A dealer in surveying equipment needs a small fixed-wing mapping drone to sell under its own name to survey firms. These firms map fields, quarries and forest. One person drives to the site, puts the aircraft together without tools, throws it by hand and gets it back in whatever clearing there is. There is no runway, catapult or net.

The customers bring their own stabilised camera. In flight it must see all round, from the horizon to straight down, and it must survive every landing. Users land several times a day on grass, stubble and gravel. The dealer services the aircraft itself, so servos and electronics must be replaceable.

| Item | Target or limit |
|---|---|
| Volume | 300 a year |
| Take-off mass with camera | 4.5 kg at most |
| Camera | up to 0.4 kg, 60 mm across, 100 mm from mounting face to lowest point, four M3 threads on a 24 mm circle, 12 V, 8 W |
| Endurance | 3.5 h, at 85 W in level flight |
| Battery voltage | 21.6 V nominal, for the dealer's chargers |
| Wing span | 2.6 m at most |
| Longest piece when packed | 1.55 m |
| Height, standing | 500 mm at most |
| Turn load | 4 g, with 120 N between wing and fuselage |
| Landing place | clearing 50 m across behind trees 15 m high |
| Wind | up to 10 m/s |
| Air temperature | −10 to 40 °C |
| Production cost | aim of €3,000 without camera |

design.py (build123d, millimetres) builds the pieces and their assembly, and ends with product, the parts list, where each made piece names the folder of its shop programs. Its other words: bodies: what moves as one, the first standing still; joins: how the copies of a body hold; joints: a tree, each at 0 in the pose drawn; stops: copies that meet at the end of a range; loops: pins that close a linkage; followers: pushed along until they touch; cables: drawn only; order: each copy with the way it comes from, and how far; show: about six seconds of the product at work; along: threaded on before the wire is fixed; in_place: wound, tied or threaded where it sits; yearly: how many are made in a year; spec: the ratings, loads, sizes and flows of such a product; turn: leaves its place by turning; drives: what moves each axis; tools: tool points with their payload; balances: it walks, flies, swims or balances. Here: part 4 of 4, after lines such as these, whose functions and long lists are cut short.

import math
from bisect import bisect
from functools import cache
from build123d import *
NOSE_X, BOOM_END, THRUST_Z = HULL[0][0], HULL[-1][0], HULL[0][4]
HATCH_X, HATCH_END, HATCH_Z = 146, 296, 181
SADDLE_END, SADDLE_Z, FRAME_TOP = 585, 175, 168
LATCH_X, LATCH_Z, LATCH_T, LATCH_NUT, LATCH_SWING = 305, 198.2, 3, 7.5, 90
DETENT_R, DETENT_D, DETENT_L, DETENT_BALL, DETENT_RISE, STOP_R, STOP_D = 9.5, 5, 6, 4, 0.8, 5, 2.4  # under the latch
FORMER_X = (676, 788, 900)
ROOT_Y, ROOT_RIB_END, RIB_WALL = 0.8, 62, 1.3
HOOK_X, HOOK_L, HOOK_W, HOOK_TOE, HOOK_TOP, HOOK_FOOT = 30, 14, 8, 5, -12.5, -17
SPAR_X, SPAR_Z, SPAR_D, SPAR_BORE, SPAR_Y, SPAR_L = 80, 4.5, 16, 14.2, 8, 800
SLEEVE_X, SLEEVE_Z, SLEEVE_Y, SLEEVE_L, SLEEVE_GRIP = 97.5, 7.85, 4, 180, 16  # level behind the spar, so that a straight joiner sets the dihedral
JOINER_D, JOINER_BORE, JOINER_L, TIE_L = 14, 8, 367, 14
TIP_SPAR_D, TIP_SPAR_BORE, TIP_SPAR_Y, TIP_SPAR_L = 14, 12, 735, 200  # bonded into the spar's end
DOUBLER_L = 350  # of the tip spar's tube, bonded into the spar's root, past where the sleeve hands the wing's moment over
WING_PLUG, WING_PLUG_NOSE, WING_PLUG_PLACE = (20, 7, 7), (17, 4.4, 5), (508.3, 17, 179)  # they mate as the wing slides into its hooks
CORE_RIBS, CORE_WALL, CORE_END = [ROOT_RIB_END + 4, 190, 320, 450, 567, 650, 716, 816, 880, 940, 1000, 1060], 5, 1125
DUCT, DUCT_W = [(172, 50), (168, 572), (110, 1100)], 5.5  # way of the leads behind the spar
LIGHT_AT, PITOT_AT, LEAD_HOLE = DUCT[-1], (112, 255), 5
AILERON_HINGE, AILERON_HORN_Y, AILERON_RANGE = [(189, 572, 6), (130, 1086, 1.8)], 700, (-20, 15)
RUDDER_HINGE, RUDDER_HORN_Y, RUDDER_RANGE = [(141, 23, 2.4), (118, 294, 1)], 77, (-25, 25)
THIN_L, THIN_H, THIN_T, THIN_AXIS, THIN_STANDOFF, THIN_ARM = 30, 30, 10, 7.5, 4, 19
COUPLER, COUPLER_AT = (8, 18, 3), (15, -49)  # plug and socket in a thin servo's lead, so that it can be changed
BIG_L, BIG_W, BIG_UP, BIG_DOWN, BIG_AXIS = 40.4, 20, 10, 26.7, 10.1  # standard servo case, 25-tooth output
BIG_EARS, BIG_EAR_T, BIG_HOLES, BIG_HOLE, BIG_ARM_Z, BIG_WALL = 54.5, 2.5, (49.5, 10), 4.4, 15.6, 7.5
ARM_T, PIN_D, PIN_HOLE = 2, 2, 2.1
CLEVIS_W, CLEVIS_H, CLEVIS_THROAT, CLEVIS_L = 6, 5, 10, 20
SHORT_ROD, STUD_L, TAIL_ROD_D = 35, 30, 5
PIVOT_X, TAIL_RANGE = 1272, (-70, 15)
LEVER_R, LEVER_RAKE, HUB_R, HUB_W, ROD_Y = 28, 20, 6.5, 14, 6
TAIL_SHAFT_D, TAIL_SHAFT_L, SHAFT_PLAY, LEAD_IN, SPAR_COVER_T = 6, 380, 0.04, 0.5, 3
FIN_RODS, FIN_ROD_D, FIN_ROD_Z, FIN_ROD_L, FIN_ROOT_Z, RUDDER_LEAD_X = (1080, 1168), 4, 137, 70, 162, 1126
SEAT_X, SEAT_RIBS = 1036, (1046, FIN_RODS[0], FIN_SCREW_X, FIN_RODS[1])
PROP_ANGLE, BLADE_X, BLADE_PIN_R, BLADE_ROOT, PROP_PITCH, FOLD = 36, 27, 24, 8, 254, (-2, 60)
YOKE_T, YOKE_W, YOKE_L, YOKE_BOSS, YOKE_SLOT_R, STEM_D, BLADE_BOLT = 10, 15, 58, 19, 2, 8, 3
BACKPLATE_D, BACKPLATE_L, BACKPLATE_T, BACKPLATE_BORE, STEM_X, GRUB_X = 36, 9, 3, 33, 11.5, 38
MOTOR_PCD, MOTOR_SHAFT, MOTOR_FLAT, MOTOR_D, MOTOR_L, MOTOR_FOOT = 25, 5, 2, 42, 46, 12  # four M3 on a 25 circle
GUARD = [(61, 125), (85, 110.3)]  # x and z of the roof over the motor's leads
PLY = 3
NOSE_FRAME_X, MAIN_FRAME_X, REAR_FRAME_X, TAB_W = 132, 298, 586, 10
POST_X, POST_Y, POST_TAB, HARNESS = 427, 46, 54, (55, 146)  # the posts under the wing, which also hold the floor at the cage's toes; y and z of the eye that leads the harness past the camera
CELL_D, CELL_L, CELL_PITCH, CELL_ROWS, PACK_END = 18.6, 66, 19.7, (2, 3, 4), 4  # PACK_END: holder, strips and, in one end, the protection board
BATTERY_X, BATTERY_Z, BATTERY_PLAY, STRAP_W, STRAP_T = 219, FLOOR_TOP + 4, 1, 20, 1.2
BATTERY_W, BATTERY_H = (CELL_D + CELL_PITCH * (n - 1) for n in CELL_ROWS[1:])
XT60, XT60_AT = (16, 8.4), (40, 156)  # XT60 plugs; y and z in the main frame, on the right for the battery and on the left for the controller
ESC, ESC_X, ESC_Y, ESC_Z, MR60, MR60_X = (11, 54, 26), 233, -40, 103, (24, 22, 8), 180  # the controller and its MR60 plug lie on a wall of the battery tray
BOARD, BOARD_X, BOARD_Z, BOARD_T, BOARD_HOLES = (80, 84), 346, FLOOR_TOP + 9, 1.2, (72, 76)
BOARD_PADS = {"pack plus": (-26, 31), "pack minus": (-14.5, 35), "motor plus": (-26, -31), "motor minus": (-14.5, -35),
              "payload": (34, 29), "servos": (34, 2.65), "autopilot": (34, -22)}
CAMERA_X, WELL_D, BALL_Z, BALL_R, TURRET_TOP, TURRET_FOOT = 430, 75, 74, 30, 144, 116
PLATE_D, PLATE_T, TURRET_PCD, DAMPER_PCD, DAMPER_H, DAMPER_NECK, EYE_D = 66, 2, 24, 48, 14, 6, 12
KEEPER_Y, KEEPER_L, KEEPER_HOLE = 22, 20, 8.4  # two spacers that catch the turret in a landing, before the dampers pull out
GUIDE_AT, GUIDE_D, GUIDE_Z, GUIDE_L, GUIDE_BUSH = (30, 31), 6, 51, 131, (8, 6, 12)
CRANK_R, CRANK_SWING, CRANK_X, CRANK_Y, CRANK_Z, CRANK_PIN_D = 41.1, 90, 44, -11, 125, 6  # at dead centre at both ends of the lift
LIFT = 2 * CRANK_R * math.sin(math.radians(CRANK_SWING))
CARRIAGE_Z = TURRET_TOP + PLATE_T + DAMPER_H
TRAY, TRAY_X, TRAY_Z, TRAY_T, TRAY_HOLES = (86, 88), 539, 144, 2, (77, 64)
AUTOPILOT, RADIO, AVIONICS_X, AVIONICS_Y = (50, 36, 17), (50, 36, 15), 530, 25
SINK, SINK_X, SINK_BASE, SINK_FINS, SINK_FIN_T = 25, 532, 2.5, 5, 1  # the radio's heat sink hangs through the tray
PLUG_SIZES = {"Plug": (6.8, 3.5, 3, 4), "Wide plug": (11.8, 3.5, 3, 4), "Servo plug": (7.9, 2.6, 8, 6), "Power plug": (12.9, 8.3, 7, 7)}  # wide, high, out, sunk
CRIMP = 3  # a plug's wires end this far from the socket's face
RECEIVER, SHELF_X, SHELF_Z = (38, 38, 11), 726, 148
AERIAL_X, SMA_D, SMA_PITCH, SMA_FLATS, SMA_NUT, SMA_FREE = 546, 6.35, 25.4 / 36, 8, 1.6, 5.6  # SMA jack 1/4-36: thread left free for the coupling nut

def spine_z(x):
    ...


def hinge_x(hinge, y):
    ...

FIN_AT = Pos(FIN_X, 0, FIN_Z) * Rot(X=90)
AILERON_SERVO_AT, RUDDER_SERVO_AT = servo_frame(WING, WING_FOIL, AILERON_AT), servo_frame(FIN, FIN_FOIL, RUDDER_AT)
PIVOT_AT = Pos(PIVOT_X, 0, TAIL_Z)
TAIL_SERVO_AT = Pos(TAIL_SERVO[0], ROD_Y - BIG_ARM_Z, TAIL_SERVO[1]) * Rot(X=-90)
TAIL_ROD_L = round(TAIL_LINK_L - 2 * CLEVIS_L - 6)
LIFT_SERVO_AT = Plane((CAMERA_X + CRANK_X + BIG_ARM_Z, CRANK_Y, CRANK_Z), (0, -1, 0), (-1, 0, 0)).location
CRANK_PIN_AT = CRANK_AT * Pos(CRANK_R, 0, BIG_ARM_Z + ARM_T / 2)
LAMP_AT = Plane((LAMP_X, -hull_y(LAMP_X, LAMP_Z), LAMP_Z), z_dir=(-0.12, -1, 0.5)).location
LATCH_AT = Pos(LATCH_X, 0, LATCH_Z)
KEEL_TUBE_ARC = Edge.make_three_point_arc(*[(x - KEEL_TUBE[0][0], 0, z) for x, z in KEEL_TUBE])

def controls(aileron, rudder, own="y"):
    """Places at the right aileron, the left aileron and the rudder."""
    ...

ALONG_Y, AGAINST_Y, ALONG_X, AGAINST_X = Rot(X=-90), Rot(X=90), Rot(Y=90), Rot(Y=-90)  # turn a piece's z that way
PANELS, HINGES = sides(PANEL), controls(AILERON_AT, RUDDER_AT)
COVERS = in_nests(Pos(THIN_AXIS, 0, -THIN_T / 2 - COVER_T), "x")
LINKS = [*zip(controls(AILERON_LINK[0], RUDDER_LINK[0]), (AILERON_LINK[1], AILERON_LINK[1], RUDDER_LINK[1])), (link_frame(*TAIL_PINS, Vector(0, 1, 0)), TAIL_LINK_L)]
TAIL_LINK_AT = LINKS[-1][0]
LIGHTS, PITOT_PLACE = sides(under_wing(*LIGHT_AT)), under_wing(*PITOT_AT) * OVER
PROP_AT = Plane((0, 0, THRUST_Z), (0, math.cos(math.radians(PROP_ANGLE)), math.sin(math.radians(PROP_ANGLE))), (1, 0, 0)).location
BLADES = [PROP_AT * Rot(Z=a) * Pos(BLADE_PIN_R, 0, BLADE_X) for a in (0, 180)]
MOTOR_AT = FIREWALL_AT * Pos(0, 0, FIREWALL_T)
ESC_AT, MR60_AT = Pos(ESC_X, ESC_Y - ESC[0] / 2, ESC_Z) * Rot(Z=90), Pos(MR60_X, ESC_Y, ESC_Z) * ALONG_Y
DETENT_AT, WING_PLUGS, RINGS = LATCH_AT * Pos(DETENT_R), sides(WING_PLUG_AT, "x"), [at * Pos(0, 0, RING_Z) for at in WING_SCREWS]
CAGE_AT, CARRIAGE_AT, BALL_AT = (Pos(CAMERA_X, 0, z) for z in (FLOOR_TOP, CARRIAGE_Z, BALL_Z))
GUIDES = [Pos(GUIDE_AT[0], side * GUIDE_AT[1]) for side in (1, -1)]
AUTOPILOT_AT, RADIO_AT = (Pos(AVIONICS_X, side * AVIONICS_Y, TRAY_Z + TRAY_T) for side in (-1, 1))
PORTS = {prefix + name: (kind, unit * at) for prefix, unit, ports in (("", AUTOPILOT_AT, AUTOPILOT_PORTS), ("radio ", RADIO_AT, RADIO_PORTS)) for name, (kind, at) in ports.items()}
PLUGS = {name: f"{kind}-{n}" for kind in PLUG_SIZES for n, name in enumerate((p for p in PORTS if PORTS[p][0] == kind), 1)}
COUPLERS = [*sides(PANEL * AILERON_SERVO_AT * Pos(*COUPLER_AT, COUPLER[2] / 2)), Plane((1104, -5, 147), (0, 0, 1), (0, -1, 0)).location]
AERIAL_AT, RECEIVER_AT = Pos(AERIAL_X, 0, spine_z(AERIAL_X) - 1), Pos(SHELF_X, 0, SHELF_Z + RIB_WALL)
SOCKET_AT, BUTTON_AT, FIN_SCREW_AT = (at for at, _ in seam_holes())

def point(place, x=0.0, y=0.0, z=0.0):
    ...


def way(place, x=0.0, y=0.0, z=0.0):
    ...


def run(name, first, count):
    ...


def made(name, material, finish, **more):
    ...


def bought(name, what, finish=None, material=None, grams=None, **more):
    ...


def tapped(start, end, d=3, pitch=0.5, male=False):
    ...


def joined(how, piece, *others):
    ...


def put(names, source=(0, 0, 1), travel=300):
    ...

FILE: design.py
def base(*names):
    return {"put": list(names)}


def group(name, *steps):
    return {"group": name, "steps": list(steps)}


def hinge(name, on, moves, place, axis=(0, 1, 0), **more):
    return {"name": name, "type": "hinge", "on": on, "moves": moves, "at": point(place), "axis": way(place, *axis), **more}


def lead(d, finish, *points):
    """A cable through points on the airframe; a point with a body's name in front lies on that body."""
    on = [p[0] if isinstance(p[0], str) else "airframe" for p in points]
    spots = [Vector(*p[-3:]) for p in points]
    steps = [(b - a).normalized() for a, b in zip(spots, spots[1:])]
    heads = [steps[0], *((a + b).normalized() for a, b in zip(steps, steps[1:])), steps[-1]]
    return {"d": d, "finish": finish, "through": [[body, [round(v, 2) for v in p], [round(v, 3) for v in h]] for body, p, h in zip(on, spots, heads)]}


def cores(d, count, *points):
    """Plus, minus and, as a third, signal, side by side along one way."""
    def shifted(p, k):
        step = 0.75 * d * (k - (count - 1) / 2)
        return (*p[:-2], p[-2] + step, p[-1] + step * (p not in (points[0], points[-1])))

    return [lead(d, colour, *[shifted(p, k) for p in points]) for k, colour in enumerate(("red rubber", "black rubber", "white rubber")[:count])]


def port(name, reach=5):
    """The first two points of the lead that leaves a plug: its crimped contacts, and reach behind the housing."""
    kind, at = PORTS[name]
    return [point(at, z=z) for z in (CRIMP, PLUG_SIZES[kind][2] + reach)]


def pad(name, rise=8):
    """The first two points of the lead that leaves the power board."""
    x, y = BOARD_PADS[name]
    return [(BOARD_X + x, y, BOARD_Z + BOARD_T + z) for z in (0, rise)]


def past_camera(side, rise):
    """Forward along the pod's side, clear of the camera's cage and through the eye in a wing post."""
    y, z = side * HARNESS[0], HARNESS[1] + rise
    return [(CAMERA_X + 65, side * 44.5, z + 7), (CAMERA_X + 52, side * 50, z + 3), (POST_X + PLY + 14, y, z), (POST_X - 8, y, z)]


def to_turret(dx):
    """From the wing post's eye, in a bow that follows the lift, down through the carriage to the turret."""
    return [(382 + dx, 46, 146), (364 + dx, 30, 131), (368 + dx, 8, CARRIAGE_Z + 10 - LIFT / 2), ("carriage", CAMERA_X - 30, dx, CARRIAGE_Z + 10),
            ("carriage", CAMERA_X - 10, dx, CARRIAGE_Z + 9), ("carriage", CAMERA_X + dx / 2, dx / 2, CARRIAGE_Z), ("carriage", CAMERA_X + dx / 2, dx / 2, TURRET_TOP)]


def wing_leads(n, hand):
    """From the autopilot to the saddle's socket, with a loop that lets the saddle be lifted; from the wing's plug along the duct to aileron servo, tip light and, on the right, pitot."""
    side = 1 - 2 * n

    def inside(*points):
        return [point(PANELS[n], x, side * y, z) for x, y, z in points]

    def to_socket(name, dz):
        loop = [(AVIONICS_X + a, side * 2.7, TRAY_Z + h + dz) for a, h in ((16, 24), (22, 14), (14, 6.5), (0, 6), (-15, 6.5), (-25, 15))]
        return [*port(name, 3), *loop, *[point(WING_PLUGS[n], side * (dz - 2), -WING_PLUG[1] / 2 - below, -5) for below in (5, 0)]]

    def start(dx, z):
        x = DUCT[0][0] + dx
        return [*[point(WING_PLUGS[n], 2 * dx, WING_PLUG[1] / 2 + above, 5.3) for above in (0, 7)], *inside((x + 7, 24, z), (x, 38, z), (x, ROOT_RIB_END, z))]

    def duct(dx, z, *stations):
        return inside(*[(hinge_x([(*p, 0) for p in (DUCT[:2] if y < DUCT[1][1] else DUCT[1:])], y) + dx, y, z) for y in stations])

    def at_servo(*distances):
        return inside(*[tuple((AILERON_SERVO_AT * Pos(COUPLER_AT[0], y)).position) for y in distances])

    near, far = (COUPLER_AT[1] + k * COUPLER[1] / 2 for k in (1, -1))
    leads = [*cores(1, 3, *start(-1, 2.4), *duct(-1, 2.4, *CORE_RIBS[1:5]), *at_servo(far - 1.5, far)), *cores(1, 3, *at_servo(near, -THIN_STANDOFF - THIN_H)),
             *cores(1, 2, *start(1.3, 2.4), *duct(1.3, 2.4, *CORE_RIBS[1:]), *duct(0, 2.2, LIGHT_AT[1] - 10), point(LIGHTS[n], z=-2.5), point(LIGHTS[n]))]
    across_core = inside((DUCT[0][0] - 10, PITOT_AT[1], 3), (PITOT_AT[0] + 10, PITOT_AT[1], 3))
    pitot = [*start(0.5, 4.8), *duct(0.5, 4.8, CORE_RIBS[1], PITOT_AT[1] - 12), *across_core, point(PITOT_PLACE, z=5), point(PITOT_PLACE)]
    return [*cores(1, 3, *to_socket(hand + " aileron", 0)), *cores(1, 3, *to_socket(hand + " wing", 3.5)), *leads, *cores(0.8, 3, *pitot) * (n == 0)]


UP, DOWN, AFT, AHEAD, RIGHT, LEFT = (0, 0, 1), (0, 0, -1), (1, 0, 0), (-1, 0, 0), (0, 1, 0), (0, -1, 0)
SURFACES = ["right aileron", "left aileron", "rudder", "tailplane"]
SHELLS, FRAMES = ["Right shell-1", "Left shell-1"], ["Nose frame-1", "Main frame-1", "Rear frame-1"]
FORMERS, KEEL_TUBES, TAPES = ["Front former-1", "Middle former-1", "Rear former-1"], run("Keel tube", 1, 2), ["Spine tape-1", "Keel tape-1"]
WHITE, WHITE_FOAM, BLUE_FOAM = "#f1f1f3 paint", "#f1f1f3 plastic", "#2b4560 plastic"
LAMINATE, NYLON, CARBON = "ABS", "#e6e6e2 plastic", "#202124 plastic"
PLATE = "phenolic laminate"
MOTOR = "brushless outrunner motor 42 mm, 280 KV, 25 V 600 W"
STRIP, TAPE = "pultruded carbon fibre strip, 6 wide and 0.8 thick, cut to length", "glass fibre tape, 20 wide, laid in epoxy"
DETENT, WING_BOLT = "smooth ball plunger 5 x 6, 6 to 12 N", "knurled screw M5 x 16 with a folding D-ring"
THIN_SERVO = "thin wing servo 30 x 30 x 10, digital, steel gears, 7.4 V, 0.6 N m"
STANDARD_SERVO = "digital servo 40 x 20 with aluminium arm, 270 deg, steel gears, 7.4 V, 2 N m"
TURRET = "camera turret with brushless gimbal motor drives and slip ring, daylight and thermal, 12 V 8 W"


def link_steps(n):
    """A link built aside: its rod screwed into both clevises and locked."""
    along, back = way(LINKS[n][0], x=1), way(LINKS[n][0], x=-1)
    rods = [base("Tail rod-1"), put("Rod stud-1", back, 60), put("Rod stud-2", along, 60)] if n == 3 else [base(f"Link rod-{n + 1}")]
    return group(SURFACES[n] + " link", *rods, *[put(f"{piece}-{2 * n + k}", source, 60) for piece in ("Jam nut", "Clevis") for k, source in ((1, back), (2, along))])


def control_steps(n, surface):
    """Control surface, servo, cover and link of an aileron or the rudder."""
    under, aft, name = way(COVERS[n], z=-1), way(HINGES[n], x=1), SURFACES[n]
    return [group(name, base(surface), put(f"Horn-{n + 1}", way(HINGES[n], z=-1), 60)), put("@" + name, aft, 150), put(f"Servo pad-{n + 1}", under, 80),
            put([f"Thin servo-{n + 1}", f"Thin servo arm-{n + 1}"], under, 80), put(f"Servo cover-{n + 1}", under, 80), put(run("Cover screw", 4 * n + 1, 4), under, 80),
            link_steps(n), put(f"@{name} link", under, 80), {"put": run("Clevis pin", 2 * n + 1, 2), "path": [way(LINKS[n][0], y=12), way(COVERS[n], z=-80)]}]


def panel_steps(n, hand):
    up, down, out, root = way(PANELS[n], z=1), way(PANELS[n], z=-1), way(PANELS[n], y=1 - 2 * n), way(PANELS[n], y=2 * n - 1)
    return group(hand.lower() + " panel", base(f"{hand} lower skin-1"), put(f"{hand} core-1", up, 80),
                 group(hand.lower() + " tube", base(f"Spar-{n + 1}"), put(f"Spar doubler-{n + 1}", root, DOUBLER_L + 20)),
                 group(hand.lower() + " spar", base(f"{hand} root rib-1"), put(f"@{hand.lower()} tube", out, 120), put(f"Spar tie-{n + 1}", out, SPAR_L),
                       put(f"Sleeve-{n + 1}", (LEFT, RIGHT)[n], 220), put(f"Tip spar-{n + 1}", out, 120), put(f"Wing plug-{n + 1}", AHEAD, 15), *[put("Root pin-1", LEFT, 40)] * (n == 0)),
                 put(f"@{hand.lower()} spar", up, 80), put([f"Servo frame-{n + 1}", f"Lead coupler-{n + 1}"], up, 80), put(f"Aileron hinge-{n + 1}", up, 80),
                 put(f"{hand} upper skin-1", up, 80), *control_steps(n, f"{hand} aileron-1"), put([f"{hand} tip light-1", "Pitot-1"][:2 - n], down, 80))


def shell_steps(n, hand, *more):
    inside = (LEFT, RIGHT)[n]
    return group(hand.lower() + " shell", base(SHELLS[n]), *more, put(f"{hand} longeron-1", inside), put(f"{hand} brace-1", inside))


def unit_of(port_name):
    return "Radio" if port_name.startswith("radio ") else "Autopilot"


def plug_steps(unit, *first):
    return group(unit.lower(), base(f"{unit}-1"), *first, *[put(PLUGS[name], way(at, z=1), 40) for name, (_, at) in PORTS.items() if unit_of(name) == unit])


def panel_joins(n, hand):
    skins = [f"{hand} upper skin-1", f"{hand} lower skin-1"]
    return [*joined("glue", f"{hand} core-1", *skins, f"{hand} root rib-1", f"Spar-{n + 1}", f"Servo frame-{n + 1}", f"Aileron hinge-{n + 1}"),
            *joined("glue", f"{hand} root rib-1", *skins, f"Spar-{n + 1}", f"Sleeve-{n + 1}"), *joined("glue", skins[1], skins[0], f"{hand} tip light-1"),
            *joined("glue", f"Tip spar-{n + 1}", f"Spar-{n + 1}", f"{hand} core-1"), [f"Wing plug-{n + 1}", f"{hand} root rib-1", "glue"], [f"Spar doubler-{n + 1}", f"Spar-{n + 1}", "glue"],
            *joined("glue", f"Spar tie-{n + 1}", f"Spar-{n + 1}", f"Sleeve-{n + 1}"), *joined("glue", f"{hand} aileron-1", f"Aileron hinge-{n + 1}", f"Horn-{n + 1}")]


product = {
    "name": "Fixed-wing mapping drone",
    "yearly": 300,
    "pieces": {
        **made("Right shell", LAMINATE, WHITE), **made("Left shell", LAMINATE, WHITE), **made("Belly rim", LAMINATE, "#1b1b1d plastic"),
        **made("Cushion", "foam", "#26262a plastic"), **made("Hatch", "PA12", WHITE), **made("Hatch latch", "PA12", WHITE), **made("Saddle", "PA12", WHITE),
        **made("Floor", "plywood", "plywood"), **made("Nose frame", "plywood", "plywood"), **made("Main frame", "plywood", "plywood"),
        **made("Rear frame", "plywood", "plywood"), **made("Wing post", "plywood", "plywood"), **made("Receiver shelf", "PA12", NYLON),
        **made("Right saddle lug", "PA12", NYLON), **made("Left saddle lug", "PA12", NYLON), **made("Floor anchor", "PA12", NYLON),
        **made("Front former", "plywood", "plywood"), **made("Middle former", "plywood", "plywood"), **made("Rear former", "plywood", "plywood"),
        **made("Keel shoe", "PA12", NYLON), **made("Lead guard", "PA12", NYLON), **made("Servo mount", "PA12", NYLON),
        **made("Firewall", "aluminium 6061-T6", "aluminium"), **made("Backplate", "aluminium 6061-T6", "black anodised aluminium"),
        **made("Yoke", "aluminium 7075-T6", "black anodised aluminium"), **made("Spinner", "PA12", WHITE),
        **made("Battery tray", "PA12", NYLON), **made("Board carrier", "PA12", NYLON), **made("Power board", "FR4", "green plastic"),
        **made("Guide cap", "aluminium 6061-T6", "black anodised aluminium"),
        **made("Camera cage", "PA12", NYLON), **made("Carriage", "PA12", NYLON), **made("Payload plate", "aluminium 6061-T6", "black anodised aluminium"),
        **made("Avionics cradle", "PA12", NYLON), **made("Avionics tray", "PA12", NYLON),
        **made("Right upper skin", LAMINATE, WHITE), **made("Left upper skin", LAMINATE, WHITE),
        **made("Right lower skin", LAMINATE, WHITE), **made("Left lower skin", LAMINATE, WHITE),
        **made("Right core", "foam", "#ece8dc plastic"), **made("Left core", "foam", "#ece8dc plastic"),
        **made("Right root rib", "PA12", NYLON), **made("Left root rib", "PA12", NYLON), **made("Spar tie", "PA12", NYLON),
        **made("Right aileron", "foam", WHITE_FOAM), **made("Left aileron", "foam", WHITE_FOAM), **made("Rudder", "foam", WHITE_FOAM),
        **made("Aileron hinge", "fabric", "#c9a35a plastic"), **made("Rudder hinge", "fabric", "#c9a35a plastic"), **made("Horn", PLATE, CARBON),
        **made("Servo frame", "PA12", NYLON), **made("Servo cover", "PC", "#f1f1f3 plastic"),
        **made("Fin", "foam", WHITE_FOAM), **made("Fin foot", "PA12", WHITE), **made("Fin seat", "PA12", NYLON),
        **made("Tail cheek", "aluminium 6061-T6", "black anodised aluminium"),
        **made("Tail lever", "aluminium 7075-T6", "black anodised aluminium", threads=[tapped((0, -HUB_R, HUB_W / 2), (0, -TAIL_SHAFT_D / 2, HUB_W / 2))]),
        **made("Tailplane", "foam", BLUE_FOAM), **made("Spar cover", "foam", BLUE_FOAM),
        **bought("Motor base", MOTOR, "black anodised aluminium", "aluminium", 35, threads=[tapped(point(at), point(at, z=8)) for at in PolarLocations(MOTOR_PCD / 2, 4)]),
        **bought("Motor windings", MOTOR, "copper", "copper", 80), **bought("Motor rotor", MOTOR, "black anodised aluminium", "steel", 75),
        **bought("Motor controller", "brushless motor controller, 6S 25 V 40 A, with brake", "black plastic", "aluminium", 38),
        **bought("Propeller adapter", "propeller adapter, 5 mm shaft, M8", "aluminium", "aluminium", 7,
                 threads=[tapped((0, 0, STEM_X), (0, 0, BLADE_X - 3), STEM_D, 1.25, True), tapped((0, 0, STEM_X), (0, 0, STEM_X + 8.5)), tapped((6.5, 0, GRUB_X), (MOTOR_SHAFT / 2, 0, GRUB_X))]),
        **bought("Propeller blade", "carbon folding propeller blade 15 x 10, 8 mm root", "#3a3d42 plastic", "carbon fibre", 12),
        **bought("Battery", "lithium-ion battery pack 6S4P 18650, 21.6 V 14 Ah, with protection circuit and thermistor", "#2f62b5 plastic", "lithium-ion cells", 1230),
        **bought("Battery strap", "hook-and-loop strap 20 x 450", "black rubber", "fabric", 6, flexible=True),
        **bought("Battery socket", "XT60 panel socket, male, 60 A", "#e8b820 plastic", "PA6", 5), **bought("Battery plug", "XT60 plug, female, 60 A", "#e8b820 plastic", "PA6", 4),
        **bought("Controller socket", "XT60 panel socket, female, 60 A", "#e8b820 plastic", "PA6", 5), **bought("Controller plug", "XT60 plug, male, 60 A", "#e8b820 plastic", "PA6", 4),
        **bought("Motor plug", "MR60 plug and socket, 3 ways, 60 A", "#e8b820 plastic", "PA6", 10),
        **bought("Autopilot", "autopilot with inertial unit and barometer, 5 V 2.5 W", "#c8541e plastic", "ABS", 45),
        **bought("Radio", "data and video radio, 12 V 6 W", "aluminium", "aluminium", 50),
        **bought("Heat sink", f"extruded heat sink {SINK} x {SINK} x {SINK}, with thermal tape", "black anodised aluminium", "aluminium", 12),
        **bought("Satellite receiver", "GNSS receiver with compass, 5 V 0.5 W", "#d8cdb4 plastic", "FR4", 20),
        **bought("Aerial", "stub aerial 2.4 GHz on a panel base", "black plastic", "ABS", 8),
        **bought("Aerial socket", "SMA bulkhead socket 1/4-36", "brass", "brass", 3, threads=[tapped((0, 0, -1), (0, 0, SMA_NUT + SMA_FREE), SMA_D, SMA_PITCH, True)]),
        **bought("Aerial socket nut", "SMA panel nut 1/4-36", "brass", "brass", 0.3, threads=[tapped((0, 0, 0), (0, 0, SMA_NUT), SMA_D, SMA_PITCH)]),
        **bought("Arming button", "push button, snap-in for a 7 mm hole, 5 V", "black plastic", "ABS", 3), **bought("Status lamp", "LED 5", "#7c8791 plastic"),
        **bought("Plug", "keyed latching plug, 4 ways, 1.25 mm pitch, 1 A", "white plastic", "PA6", 0.2),
        **bought("Wide plug", "keyed latching plug, 8 ways, 1.25 mm pitch, 1 A", "white plastic", "PA6", 0.4),
        **bought("Servo plug", "keyed servo plug, 3 ways, 2.54 mm pitch, 3 A", "black plastic", "PA6", 0.4),
        **bought("Power plug", "keyed latching plug, 2 x 4 ways, 3 mm pitch, 5 A", "black plastic", "PA6", 1.5),
        **bought("Wing plug", "blind-mate plug, 8 ways, 3 A, 5000 matings", "black plastic", "PA6", 2),
        **bought("Wing socket", "blind-mate socket, 8 ways, 3 A, 5000 matings", "black plastic", "PA6", 2),
        **bought("Lead coupler", "servo plug and socket, 3 ways, 3 A", "black plastic", "PA6", 0.6), **bought("Servo pad", "foam tape 24 x 24 x 1", "black rubber", "foam", 0.1),
        **bought("Right tip light", "navigation light, green LED 5 V 0.5 W", "#2c8a4b plastic", "PC", 2),
        **bought("Left tip light", "navigation light, red LED 5 V 0.5 W", "#b8352c plastic", "PC", 2),
        **bought("Pitot", "pitot tube with airspeed sensor, 5 V 0.1 W", "black plastic", "ABS", 9),
        **bought("Turret base", TURRET, "#3b3e43 paint", "aluminium", 80, threads=[tapped(point(at), point(at, z=-6)) for at in PolarLocations(TURRET_PCD / 2, 4)]),
        **bought("Turret fork", TURRET, "#3b3e43 paint", "aluminium", 55), **bought("Turret head", TURRET, "#3b3e43 paint", "aluminium", 110),
        **bought("Daylight lens", TURRET, "#18222e plastic", "glass", 2), **bought("Thermal lens", TURRET, "#40364a plastic", "glass", 1),
        **bought("Damper", "silicone ball damper 15 x 14", "#4d78b8 plastic", "silicone", 1.5),
        **bought("Standard servo", STANDARD_SERVO, "black plastic", "ABS", 57), **bought("Tail servo arm", STANDARD_SERVO, "aluminium", "aluminium", 3),
        **bought("Lift crank", STANDARD_SERVO, "aluminium", "aluminium", 5, threads=[tapped((CRANK_R, 0, BIG_ARM_Z + ARM_T / 2), (CRANK_R, 0, BIG_ARM_Z + ARM_T / 2 - 5))]),
        **bought("Thin servo", THIN_SERVO, "#8f2a24 paint", "aluminium", 26), **bought("Thin servo arm", THIN_SERVO, "black plastic", "PA6-GF30", 2),
        **bought("Clevis", "clevis M3 with pin", "black plastic", "PA6-GF30", 0.6, threads=[tapped((CLEVIS_L, 0, 0), (CLEVIS_THROAT + 1, 0, 0))]),
        **bought("Clevis pin", "clevis M3 with pin", "brass", "brass", 0.2),
        **bought("Spar", "carbon fibre tube 16 x 14 x 800", CARBON, "carbon fibre", 56), **bought("Tail rod", f"carbon fibre tube 5 x 3 x {TAIL_ROD_L}", CARBON, "carbon fibre", 12),
        **bought("Tail shaft", "carbon fibre rod 6 x 380", CARBON, "carbon fibre", 17), **bought("Fin rod", "carbon fibre rod 4 x 70", CARBON, "carbon fibre", 1.4),
        **bought("Sleeve", f"carbon fibre tube 16 x 14 x {SLEEVE_L}", CARBON, "carbon fibre", 13), **bought("Joiner", f"pultruded carbon fibre tube 14 x 8 x {JOINER_L}", CARBON, "carbon fibre", 59),
        **bought("Guide rod", f"carbon fibre rod {GUIDE_D} x {GUIDE_L}", CARBON, "carbon fibre", 5.7),
        **bought("Guide bush", "flanged plain bush 6 x 8 x 6, flange 12, plastic", "#55585c plastic", "acetal (POM)", 0.3),
        **bought("Tip spar", f"carbon fibre tube 14 x 12 x {TIP_SPAR_L}", CARBON, "carbon fibre", 13), **bought("Root pin", "carbon fibre rod 4 x 30", CARBON, "carbon fibre", 0.6),
        **bought("Spar doubler", f"carbon fibre tube 14 x 12 x {DOUBLER_L}", CARBON, "carbon fibre", 22),
        **bought("Keel tube", f"carbon fibre tube 6 x 5 x {KEEL_TUBE_ARC.length:.0f}", CARBON, "carbon fibre", 8.4), **bought("Fin spar", "carbon fibre strip 8 x 1 x 200", CARBON, "carbon fibre", 2.5),
        **bought("Right longeron", STRIP, CARBON, "carbon fibre", 8.1), **bought("Left longeron", STRIP, CARBON, "carbon fibre", 8.1),
        **bought("Right brace", STRIP, CARBON, "carbon fibre", 1.1), **bought("Left brace", STRIP, CARBON, "carbon fibre", 1.1),
        **bought("Spine tape", TAPE, "#cfd3c0 plastic", "glass fibre", 4.3), **bought("Keel tape", TAPE, "#cfd3c0 plastic", "glass fibre", 3.3),
        **bought("Detent", DETENT, "stainless steel", "stainless steel", 0.3), **bought("Detent ball", DETENT, "stainless steel", "stainless steel", 0.26),
        **bought("Keeper", "aluminium round spacer M3 x 20, threaded, outside 6", "aluminium", "aluminium", 1.2, threads=[tapped((0, 0, 0), (0, 0, KEEPER_L))]),
        **bought("Keeper washer", "large or penny washer ISO7093 M3.5, 11 x 0.8, zinc steel", "zinc steel", "steel", 0.5),
        **bought("Tail bush", "flanged plain bush 6 x 8 x 4, flange 12, plastic", "#55585c plastic", "acetal (POM)", 0.2),
        **bought("Crank pin", "aluminium round spacer M3 x 5, plain, outside 6", "aluminium", "aluminium", 0.3),
        **bought("Wing screw", WING_BOLT, "black anodised aluminium", "aluminium", 5, threads=[tapped((0, 0, 0), (0, 0, -16), 5, 0.8, True)]),
        **bought("Wing screw ring", WING_BOLT, "blackened steel", "stainless steel", 1.3),
        **bought("Wing insert", "INSERT M5x7"), **bought("Fin insert", "INSERT M3x4"), **bought("Fin screw", "ISO7380 M3x35"),
        **bought("Latch screw", "ISO7380 M3x16"), **bought("Latch nut", "ISO10511 M3"), **bought("Friction washer", "rubber washer 3.2 x 7 x 1", "black rubber", "rubber EPDM", 0.1),
        **bought("Motor screw", "ISO7380 M3x8"), **bought("Turret screw", "ISO7380 M3x6"), **bought("Crank screw", "ISO7380 M3x10"),
        **bought("Propeller nut", "ISO7040 M8"), **bought("Spinner screw", "ISO4762 M3x16"), **bought("Blade bolt", "ISO4762 M3x20"), **bought("Blade nut", "ISO10511 M3"),
        **bought("Board screw", "TAPPING 2.9x9.5"), **bought("Tray screw", "TAPPING 2.9x9.5"), **bought("Servo screw", "TAPPING 3.5x9.5"), **bought("Cover screw", "TAPPING 2.2x6.5"), **bought("Guide screw", "TAPPING 2.2x6.5"),
        **bought("Jam nut", "ISO4035 M3"), **bought("Link rod", f"ROD M3x{SHORT_ROD}"), **bought("Rod stud", f"ROD M3x{STUD_L}"),
        **bought("Lug insert", "INSERT M4x6"), **bought("Saddle screw", "ISO7380 M4x10"), **bought("Anchor insert", "INSERT M4x6"), **bought("Anchor screw", "ISO7380 M4x10"),
        **bought("Cheek insert", "INSERT M3x5"), **bought("Cheek screw", "ISO7380 M3x8"), **bought("Keeper screw", "ISO7380 M3x8"), **bought("Set screw", "ISO4026 M3x4"),
    },
    "bodies": {
        "airframe": ["Floor-1"],
        "propeller": ["Motor rotor-1", "Propeller adapter-1", "Set screw-2", "Backplate-1", "Yoke-1", "Propeller nut-1", "Spinner-1", "Spinner screw-1", *run("Blade bolt", 1, 2), *run("Blade nut", 1, 2)],
        "blade 1": ["Propeller blade-1"], "blade 2": ["Propeller blade-2"],
        "right aileron": ["Right aileron-1", "Horn-1"], "left aileron": ["Left aileron-1", "Horn-2"], "rudder": ["Rudder-1", "Horn-3"],
        "tailplane": ["Tailplane-1", "Tail lever-1", "Tail shaft-1", "Set screw-1", *run("Spar cover", 1, 2)],
        **{name + " arm": [arm] for name, arm in zip(SURFACES, [*run("Thin servo arm", 1, 3), "Tail servo arm-1"])},
        **{name + " link": [*run("Clevis", 2 * n + 1, 2), *run("Clevis pin", 2 * n + 1, 2), *run("Jam nut", 2 * n + 1, 2),
                            *([f"Link rod-{n + 1}"] if n < 3 else ["Tail rod-1", *run("Rod stud", 1, 2)])] for n, name in enumerate(SURFACES)},
        "crank": ["Lift crank-1", "Crank pin-1", "Crank screw-1"],
        "carriage": ["Carriage-1", *run("Guide bush", 1, 2), *run("Damper", 1, 4), "Payload plate-1", *run("Turret screw", 1, 4), "Turret base-1",
                     *run("Keeper", 1, 2), *run("Keeper washer", 1, 2), *run("Keeper screw", 1, 4)],
        "turret": ["Turret fork-1"], "camera": ["Turret head-1", "Daylight lens-1", "Thermal lens-1"],
        "latch": ["Hatch latch-1"], "detent ball": ["Detent ball-1"], "ring 1": ["Wing screw ring-1"], "ring 2": ["Wing screw ring-2"],
    },
    "joins": [  # screws in metal and in inserts, and the set screws, go in with thread locker
        *joined("glue", "Floor-1", *FRAMES, FORMERS[0], *run("Wing post", 1, 2), *run("Floor anchor", 1, 4), "Battery tray-1", "Board carrier-1", "Avionics cradle-1", "Keel shoe-1",
                "Right saddle lug-1", "Left saddle lug-1"),
        *[join for n, hand in enumerate(("Right", "Left")) for join in joined(
            "glue", SHELLS[n], "Floor-1", *FRAMES, *FORMERS, *TAPES, f"{hand} longeron-1", f"{hand} brace-1", f"Wing post-{n + 1}", f"{hand} saddle lug-1",
            "Battery tray-1", "Firewall-1", "Receiver shelf-1", "Fin seat-1", "Aerial socket-1")],
        *[join for tube in KEEL_TUBES for join in joined("glue", tube, "Keel shoe-1", *FORMERS, "Fin seat-1")],
        *joined("glue", TAPES[0], *FORMERS), *joined("glue", TAPES[1], *FORMERS[1:]), ["Lead guard-1", "Right shell-1", "glue"],
        *joined("glue", "Left shell-1", "Right shell-1", "Status lamp-1"), *joined("snap", "Arming button-1", *SHELLS),
        *joined("glue", "Saddle-1", "Latch nut-1", "Aerial-1", *run("Wing socket", 1, 2)), *joined("glue", "Main frame-1", "Battery socket-1", "Controller socket-1"),
        ["Belly rim-1", "Cushion-1", "glue"], ["Detent-1", "Saddle-1", "glue"], ["Root pin-1", "Right root rib-1", "glue"],
        *joined("press", "Carriage-1", *run("Guide bush", 1, 2)),
        # double-sided foam tape, which peels off for a change
        ["Cushion-1", "Floor-1", "glue"], *joined("glue", "Battery tray-1", "Motor controller-1", "Motor plug-1"), ["Satellite receiver-1", "Receiver shelf-1", "glue"],
        *joined("glue", "Avionics tray-1", "Autopilot-1", "Radio-1"), *[[f"Servo pad-{n}", f"Servo frame-{n}", "glue"] for n in (1, 2, 3)],
        ["Heat sink-1", "Radio-1", "glue"],  # thermal tape
        # knurled inserts, set with heat
        *joined("press", "Saddle-1", *run("Wing insert", 1, 2)), ["Lug insert-1", "Right saddle lug-1", "press"], ["Lug insert-2", "Left saddle lug-1", "press"],
        *[[f"Anchor insert-{n}", f"Floor anchor-{n}", "press"] for n in (1, 2, 3, 4)], ["Fin insert-1", "Fin foot-1", "press"], *joined("press", "Fin seat-1", *run("Cheek insert", 1, 4)),
        # plugs and clevis pins latch or hold by their own spring, and come out by hand
        ["Battery plug-1", "Battery socket-1", "press"], ["Controller plug-1", "Controller socket-1", "press"],
        *[[PLUGS[name], f"{unit_of(name)}-1", "press"] for name in PORTS],
        *[[f"Clevis pin-{n}", f"Clevis-{n}", "press"] for n in range(1, 9)],
        *joined("tie", "Battery strap-1", "Battery-1", "Battery tray-1"),  # hook and loop
        *joined("snap", "Carriage-1", *run("Damper", 1, 4)), *joined("snap", "Payload plate-1", *run("Damper", 1, 4)),
        *panel_joins(0, "Right"), *panel_joins(1, "Left"), ["Pitot-1", "Right lower skin-1", "glue"], *joined("glue", "Tail rod-1", *run("Rod stud", 1, 2)),
        *joined("glue", "Rudder-1", "Rudder hinge-1", "Horn-3"), *joined("glue", "Fin-1", "Rudder hinge-1", "Fin foot-1", "Fin spar-1", "Servo frame-3"),
        *joined("glue", "Fin seat-1", *run("Fin rod", 1, 2)), *[[f"Tail bush-{n}", f"Tail cheek-{n}", "press"] for n in (1, 2)],
        *joined("glue", "Tailplane-1", "Tail shaft-1", "Tail lever-1", *run("Spar cover", 1, 2)),
    ],
    "joints": [
        hinge("propeller", "airframe", "propeller", PROP_AT * Pos(0, 0, NOSE_X), (0, 0, -1)),
        *[hinge(f"fold {n + 1}", "propeller", f"blade {n + 1}", at, (0, -1, 0), range=list(FOLD), holds_by="load") for n, at in enumerate(BLADES)],  # spin opens them, the wind folds them
        *[hinge(name, "airframe", name, at, range=list(swing), flexes=strip)
          for name, at, swing, strip in zip(SURFACES, HINGES, (AILERON_RANGE, AILERON_RANGE, RUDDER_RANGE), ("Aileron hinge-1", "Aileron hinge-2", "Rudder hinge-1"))],
        hinge("tailplane", "airframe", "tailplane", PIVOT_AT, range=list(TAIL_RANGE)),
        *[hinge(name + " servo", "airframe", name + " arm", at) for name, at in zip(SURFACES, [*controls(AILERON_SERVO_AT, RUDDER_SERVO_AT), TAIL_SERVO_AT * AGAINST_Y])],
        *[hinge(name + " link", name + " arm", name + " link", at) for name, (at, _) in zip(SURFACES, LINKS)],
        hinge("camera lift", "airframe", "crank", LIFT_SERVO_AT, (0, 0, 1), range=[0, 2 * CRANK_SWING]),
        {"name": "carriage", "type": "slide", "on": "airframe", "moves": "carriage", "at": point(CARRIAGE_AT * GUIDES[0]), "axis": DOWN, "range": [0, round(LIFT, 1)]},
        hinge("camera pan", "carriage", "turret", BALL_AT, UP),
        hinge("camera tilt", "turret", "camera", BALL_AT, range=[-10, 90]),
        hinge("latch", "airframe", "latch", LATCH_AT, UP, range=[0, LATCH_SWING], holds_by=["Detent ball-1", "Hatch latch-1"]),
        {"name": "detent", "type": "slide", "on": "airframe", "moves": "detent ball", "at": point(DETENT_AT), "axis": DOWN, "range": [0, DETENT_RISE]},
        *[hinge(f"ring {n + 1}", "airframe", f"ring {n + 1}", at, (0, -1, 0), range=[0, 180], holds_by="hand") for n, at in enumerate(RINGS)],
    ],
    "stops": [*[{"joint": f"fold {n}", "at": end, "between": [f"Propeller blade-{n}", "Yoke-1"]} for n in (1, 2) for end in FOLD],
              *[{"joint": "latch", "at": end, "between": ["Hatch latch-1", "Saddle-1"]} for end in (0, LATCH_SWING)]],
    "followers": [{"joint": "detent", "between": ["Detent ball-1", "Hatch latch-1"], "toward": -1}],
    "loops": [
        *[{"between": [name + " link", name], "at": point(at, length), "axis": way(at, y=1)} for name, (at, length) in zip(SURFACES, LINKS)],
        {"between": ["carriage", "crank"], "type": "slot", "at": point(CRANK_PIN_AT, z=2.5), "axis": AFT, "along": RIGHT},
    ],
    "drives": [
        {"joint": "propeller", "by": ["Motor base-1", "Motor rotor-1"], "rated": 0.6, "peak": 1, "speed": 37000, "brake": False},  # the controller brakes it electrically
        *[{"joint": name, "by": [f"Thin servo-{n + 1}", f"Thin servo arm-{n + 1}"], "rated": 0.3, "peak": 0.9, "speed": 250, "brake": False} for n, name in enumerate(SURFACES[:3])],
        {"joint": "tailplane", "by": ["Standard servo-1", "Tail servo arm-1"], "rated": 0.6, "peak": 1.8, "speed": 300, "brake": False},
        {"joint": "camera lift", "by": ["Standard servo-2", "Lift crank-1"], "rated": 0.7, "peak": 2, "speed": 300, "brake": False},
        {"joint": "camera pan", "by": ["Turret base-1", "Turret fork-1"], "rated": 0.03, "peak": 0.06, "speed": 120, "brake": False},
        {"joint": "camera tilt", "by": ["Turret fork-1", "Turret head-1"], "rated": 0.03, "peak": 0.06, "speed": 120, "brake": False},
    ],
    "tools": [{"on": "Payload plate-1", "at": point(BALL_AT), "payload_kg": 0.4}],  # the heaviest turret that it takes
    "balances": True,  # it flies; on the ground it lies on its cushion and may lean on a wing tip
    # Rails
    #   21.6 V (25.2 V full): pack, XT60 plug (isolates everything) and shunt on the power board, behind which each branch has a fuse of its own
    #   Motor, 30 A fuse: XT60 plug, 40 A controller, MR60 plug, three phases; a full pack gives 6200 rpm and 30 N at 24 A, 565 W. If this fuse blows, the aircraft glides under control
    #   7.4 V, 5 A, 4 A fuse ahead of its buck: tail and aileron servos, 4.8 A if all stall; two contacts a pole in the power plug, each servo on its own 3 A output of the autopilot
    #   7.4 V, 5 A, 4 A fuse ahead of its buck: rudder and lift servos, 3.7 A if both stall, so that a blocked lift takes nothing from tailplane and ailerons
    #   5 V, 0.9 A, 2 A fuse ahead of its buck: autopilot, and from it satellite receiver (CAN), pitot, tip lights, status lamp and arming button
    #   12 V, 1.2 A on two contacts a pole, 2 A fuse ahead of its buck: radio, and from it the camera turret, whose motor drivers, encoders and slip ring are its own
    #   The turret has supply and video (Ethernet) from the radio's 8-way plug, and commands and shutter from the autopilot's 4-way plug
    #   Each wing's 8 ways: aileron servo 3, from its servo plug; 5 V and ground, which tip light and pitot share, and the pitot's bus 2, from a 4-way plug; one spare
    #   The arming button, on the autopilot's safety input, stops the motor controller and leaves the servos powered
    #   Each servo, sensor and unit has a lead from a keyed plug; a lead of four or more cores is drawn as three
    "cables": [
        *[lead(3.3, colour, (x, BATTERY_W / 2 - 1, BATTERY_Z + BATTERY_H - CELL_D / 2), (x + 6, y - 1, XT60_AT[1]), (x + 20, y, XT60_AT[1]), (MAIN_FRAME_X - 15, y, XT60_AT[1]))
          for colour, x, y in (("red rubber", 248, XT60_AT[0] - 3.6), ("black rubber", 236, XT60_AT[0] + 3.6))],
        *[lead(3.3, colour, (MAIN_FRAME_X + 10, side * y, XT60_AT[1]), (x, side * (y - 1), 146), *pad(f"{branch} {pole}", 20)[::-1]) for branch, side in (("pack", 1), ("motor", -1))
          for colour, pole, x, y in (("red rubber", "plus", 320, XT60_AT[0] - 3.6), ("black rubber", "minus", 330, XT60_AT[0] + 3.6))],
        *[lead(3.3, colour, (MAIN_FRAME_X - 15, -y, XT60_AT[1]), (270, -y, XT60_AT[1] - 1), (259, -y - 2, 144), (268, -y - 4, 128), (274, -y - 4, 114), point(ESC_AT, out, -ESC[1] / 2, 2))
          for colour, y, out in (("red rubber", XT60_AT[0] - 3.6, 3), ("black rubber", XT60_AT[0] + 3.6, -2))],

        *[cable for k, colour in ((-1, "red rubber"), (0, "yellow rubber"), (1, "black rubber")) for cable in (
            lead(3.3, colour, point(ESC_AT, 1.5, ESC[1] / 2, -7 * k), point(MR60_AT, MR60[0] / 2, 7 * k, -MR60[2] / 2)),
            lead(3.3, colour, point(MR60_AT, -MR60[0] / 2, 7 * k, -MR60[2] / 2), (150, -39, 111 - 4 * k), (NOSE_FRAME_X, -27, 111 - 4 * k), (112, 4 * k - 10, 102 - 2 * k),
                 *[(x, 3.5 * k, z - 2.7) for x, z in GUARD[::-1]], (55.5, 3.5 * k, 126.8), point(MOTOR_AT, 3.5 * k, -17.7, 6)))],
        *cores(1, 3, *port("motor", 2), *past_camera(-1, -4), (340, -46, 128), (MAIN_FRAME_X, -43, 120), (284, -43, 106), (272, -43, 94), point(ESC_AT, 2, -ESC[1] / 2, -10)),
        *cores(1, 2, *port("lamp"), *past_camera(-1, -1.5), (340, -49, 133), (MAIN_FRAME_X, -43, 132), (230, -37, 146), point(LAMP_AT, 6, 0, -15), point(LAMP_AT, z=-10)),
        *cores(1, 3, *port("power"), *past_camera(-1, 0.5), (388, -40, 136), *pad("autopilot", 22)[::-1]),
        *cores(1.6, 3, *port("servo power", 3), (524, -44, 171), (508, -47, 161), *past_camera(-1, 3.2), (388, -32, 142), *pad("servos", 24)[::-1]),
        *cores(1, 3, *port("radio power", 3), *past_camera(1, -3.5), (388, 40, 134), *pad("payload", 22)[::-1]),
        *cores(1, 3, *port("radio camera", 3), *past_camera(1, 0), *to_turret(2)),
        *cores(1, 3, *port("camera", 3), (496, -5, 160), (496, 36, 162), *past_camera(1, 3.5), *to_turret(-2)),
        *cores(1, 3, *port("lift", 2), (493.8, -32, 149), (494, -44, 147), (503, -49, 138), (509, -41, 128), *[point(LIFT_SERVO_AT, BIG_AXIS + x, 0, -22) for x in (6, 0)]),
        *cores(1, 3, *port("tail servo", 2), (569, -26, 152), (569, -20, 145), (570, -21, 138), (572, -27, 130), *[point(TAIL_SERVO_AT, BIG_AXIS + x, 0, -22) for x in (2.5, 0)]),
        *cores(1, 3, *port("rudder"), (579, -23, 151), (590, -22, 145), (FORMER_X[0], -15, 138), (FORMER_X[1], -9, 139), (FORMER_X[2], -7, 141), (SEAT_X, -8, 144), (FIN_RODS[0] + 4, -8, 144),
               (1128, -9.5, 143), (1136, -9, 148), (1128, -9, 153), (1096, -9, 153), (1088, -7.5, 150),  # slack, to draw the coupler out of the boom with the fin lifted off
               point(COUPLERS[2], 0, COUPLER[1] / 2, -COUPLER[2] / 2)),
        *cores(1, 3, point(COUPLERS[2], 0, -COUPLER[1] / 2, -COUPLER[2] / 2), (RUDDER_LEAD_X - 6, -3.5, 148), (RUDDER_LEAD_X - 1, -1.5, 154),
               *[(RUDDER_LEAD_X, -0.6, FIN_ROOT_Z + z) for z in (0, 24)], point(FIN_AT * RUDDER_SERVO_AT, 0, -THIN_STANDOFF - THIN_H, 1.5)),
        *cores(1, 3, *port("receiver"), (REAR_FRAME_X, -12, 156), (FORMER_X[0], -9, 153), point(RECEIVER_AT, -RECEIVER[0] / 2, -10, 3.5)),
        *cores(1, 2, *port("button"), (579, -11, 151), (590, -8, 145), (FORMER_X[0], -5, 141), (FORMER_X[1], -3, 140), point(BUTTON_AT, -6, 0, -20), point(BUTTON_AT, z=-12)),
        *cores(1, 3, *port("radio", 3), (AVIONICS_X + 20, 0, 174.5), *port("radio autopilot", 4)[::-1]),
        lead(1.4, "#b08d57 plastic", point(RADIO_AT, RADIO[0] / 2 + 3, -12, 7), (572, 14, 156), (577, 24, 162), (566, 33, 166), (540, 35, 166), (529, 27, 167), (536, 20, 168),
             (556, 20, 170), (565, 12, 171), (558, 3, 171), point(AERIAL_AT, 3, 0, -10), point(AERIAL_AT, z=-6)),  # slack, to plug it in with the saddle lifted
        lead(1.4, "#b08d57 plastic", point(RADIO_AT, RADIO[0] / 2 + 3, -2, 7), (572, 22, 153), (REAR_FRAME_X, 11, 161), (600, 2, 164), point(SOCKET_AT, z=-9)),
        *wing_leads(0, "right"), *wing_leads(1, "left"),
    ],
    "order": [
        base("Floor-1"),
        put(run("Floor anchor", 1, 4), DOWN), put(run("Anchor insert", 1, 4)),
        put(["Nose frame-1", "Battery tray-1", "Board carrier-1", "Right saddle lug-1", "Left saddle lug-1", *run("Wing post", 1, 2), "Avionics cradle-1", "Rear frame-1"]),
        put(run("Lug insert", 1, 2)), put(["Motor controller-1", "Motor plug-1"], LEFT),
        put("Power board-1"), put(run("Board screw", 1, 4)),
        group("main frame", base("Main frame-1"), put(["Battery socket-1", "Controller socket-1"], AFT, 40)), put("@main frame"), put("Controller plug-1", AHEAD, 40),
        group("tail servo", base("Servo mount-1"), put(["Standard servo-1", "Tail servo arm-1"], RIGHT), put(run("Servo screw", 1, 4), RIGHT)), put("@tail servo"), put(run("Anchor screw", 3, 2)),
        put("Keel shoe-1"), put(KEEL_TUBES), put(FORMERS),
        group("fin seat", base("Fin seat-1"), put(run("Cheek insert", 1, 2), RIGHT), put(run("Cheek insert", 3, 2), LEFT)), put("@fin seat"),
        link_steps(3), put("@tailplane link", way(TAIL_LINK_AT, x=1), 760), put("Clevis pin-7", RIGHT),
        put(TAPES[0]), put(TAPES[1], DOWN),
        shell_steps(0, "Right", put("Lead guard-1", LEFT)), put("@right shell", RIGHT),
        group("motor", base("Firewall-1"), put(["Motor base-1", "Motor windings-1", "Motor rotor-1"], AFT), put(run("Motor screw", 1, 4), AHEAD)), put("@motor", LEFT),
        group("receiver", base("Receiver shelf-1"), put("Satellite receiver-1")), put("@receiver", LEFT),
        put("Lead coupler-3", LEFT), put("Aerial socket-1", LEFT),
        shell_steps(1, "Left", put("Status lamp-1", way(LAMP_AT, z=-1), 40)), put("@left shell", LEFT),
        put("Aerial socket nut-1", way(SOCKET_AT, z=1)), put("Arming button-1", way(BUTTON_AT, z=1)),
        group("payload plate", base("Payload plate-1"), put(run("Keeper", 1, 2)), put(run("Keeper screw", 1, 2), DOWN)),
        group("turret", base("Turret base-1", "Turret fork-1", "Turret head-1", "Daylight lens-1", "Thermal lens-1"), put("@payload plate"), put(run("Turret screw", 1, 4)), put(run("Damper", 1, 4))),
        group("carriage", base("Carriage-1"), put("Guide bush-1"), put("Guide bush-2", DOWN), put("@turret", DOWN), put(run("Keeper washer", 1, 2)), put(run("Keeper screw", 3, 2))),
        group("camera", base("Camera cage-1"), put(["Standard servo-2", "Lift crank-1"], AHEAD), put(run("Servo screw", 5, 4), AHEAD), put("Crank pin-1", AHEAD), put("Crank screw-1", AHEAD),
              put("@carriage", AHEAD), put(run("Guide rod", 1, 2)), put(run("Guide cap", 1, 2)), put(run("Guide screw", 1, 2))),
        put("@camera"), put(run("Anchor screw", 1, 2)),
        put("Avionics tray-1"), put(run("Tray screw", 1, 4)),
        plug_steps("Autopilot"), put("@autopilot"), plug_steps("Radio", put("Heat sink-1", DOWN)), put("@radio"),
        group("saddle", base("Saddle-1"), put("Wing insert-1", way(PANELS[0], z=1)), put("Wing insert-2", way(PANELS[1], z=1)), put("Latch nut-1", DOWN), put("Aerial-1"),
              put(["Detent-1", "Detent ball-1"]), put(run("Wing socket", 1, 2), AFT, 12)),
        {"put": ["@saddle"], "turn": {"at": [SADDLE_END, 0, round(spine_z(SADDLE_END), 1)], "axis": RIGHT, "angle": 3}, "path": [[-6, 0, 0.3], [0, 0, 100]]},
        put(run("Saddle screw", 1, 2)),
        group("right cheek", base("Tail cheek-1"), put("Tail bush-1", LEFT)), put("@right cheek", AFT), put(run("Cheek screw", 1, 2), RIGHT),
        group("left cheek", base("Tail cheek-2"), put("Tail bush-2", RIGHT)), put("@left cheek", AFT), put(run("Cheek screw", 3, 2), LEFT),
        put("Tail lever-1", AFT), put("Tail shaft-1", LEFT, 600), put("Clevis pin-8", RIGHT),
        put(run("Fin rod", 1, 2)),
        group("fin", base("Fin foot-1"), put("Fin insert-1", DOWN), put("Fin-1"), put("Fin spar-1", RIGHT), put("Servo frame-3", way(COVERS[2], z=-1)),
              put("Rudder hinge-1", way(HINGES[2], x=1), 150), *control_steps(2, "Rudder-1")), put("@fin"), put("Fin screw-1", DOWN),
        put("Tailplane-1", UP, 400), put("Set screw-1", DOWN), put(run("Spar cover", 1, 2), DOWN),
        put("Cushion-1", DOWN), put("Belly rim-1", DOWN),
        put("Battery-1"), {"put": ["Battery strap-1"], "in_place": "wound"}, {"put": ["Battery plug-1"], "path": [[-10, 0, 0], [0, 0, 100]]},
        {"put": ["Hatch-1"], "turn": {"at": [HATCH_X, 0, round(spine_z(HATCH_X), 1)], "axis": LEFT, "angle": 10}, "path": [[12, 0, 2], [0, 0, 100]]},
        put("Hatch latch-1"), put("Friction washer-1"), put("Latch screw-1"),
        panel_steps(0, "Right"), panel_steps(1, "Left"),
        group("wing", base("@right panel"), put("Joiner-1", LEFT), put("@left panel", LEFT)),
        {"put": ["@wing"], "path": [[HOOK_TOE + 2, 0, 0], [0, 0, 100]]},
        *[put([f"Wing screw-{n + 1}", f"Wing screw ring-{n + 1}"], way(at, z=1)) for n, at in enumerate(PANELS)],
        put("Propeller adapter-1", AHEAD), put("Set screw-2", way(PROP_AT, x=1)), put("Backplate-1", AHEAD),
        group("propeller", base("Yoke-1"), *[step for n, at in enumerate(BLADES) for step in (
            put(f"Propeller blade-{n + 1}", way(at, x=1)), put(f"Blade bolt-{n + 1}", way(at, y=1)), put(f"Blade nut-{n + 1}", way(at, y=-1)))]),
        put("@propeller", AHEAD), put("Propeller nut-1", AHEAD), put("Spinner-1", AHEAD), put("Spinner screw-1", AHEAD),
    ],
    "show": [
        {"move": {"propeller": 720, "right aileron": -20, "left aileron": 15, "rudder": 20, "tailplane": -12}, "seconds": 1, "steady": True},
        {"move": {"propeller": 1440, "right aileron": 15, "left aileron": -20, "rudder": -20, "tailplane": 8, "camera lift": 2 * CRANK_SWING}, "seconds": 1.2, "steady": True},
        {"move": {"propeller": 2520, "right aileron": 0, "left aileron": 0, "rudder": 0, "tailplane": 0, "camera pan": 360, "camera tilt": 80}, "seconds": 1.6, "steady": True},
        {"move": {"propeller": 2880 + PROP_ANGLE, "camera tilt": 0, "camera lift": 0}, "seconds": 1.2},
        {"move": {"tailplane": TAIL_RANGE[0], "fold 1": FOLD[1], "fold 2": FOLD[1]}, "seconds": 1},
    ],
    "spec": {"size": [1393, 2300, 452], "grams": 4500, "volts": 21.6, "watts": 85, "run_hours": 3.5,  # in level flight
             "loads": [{"on": "Joiner-1", "newtons": 120, "way": UP}]},  # both panels' lift in a 4 g turn, less their own weight
}
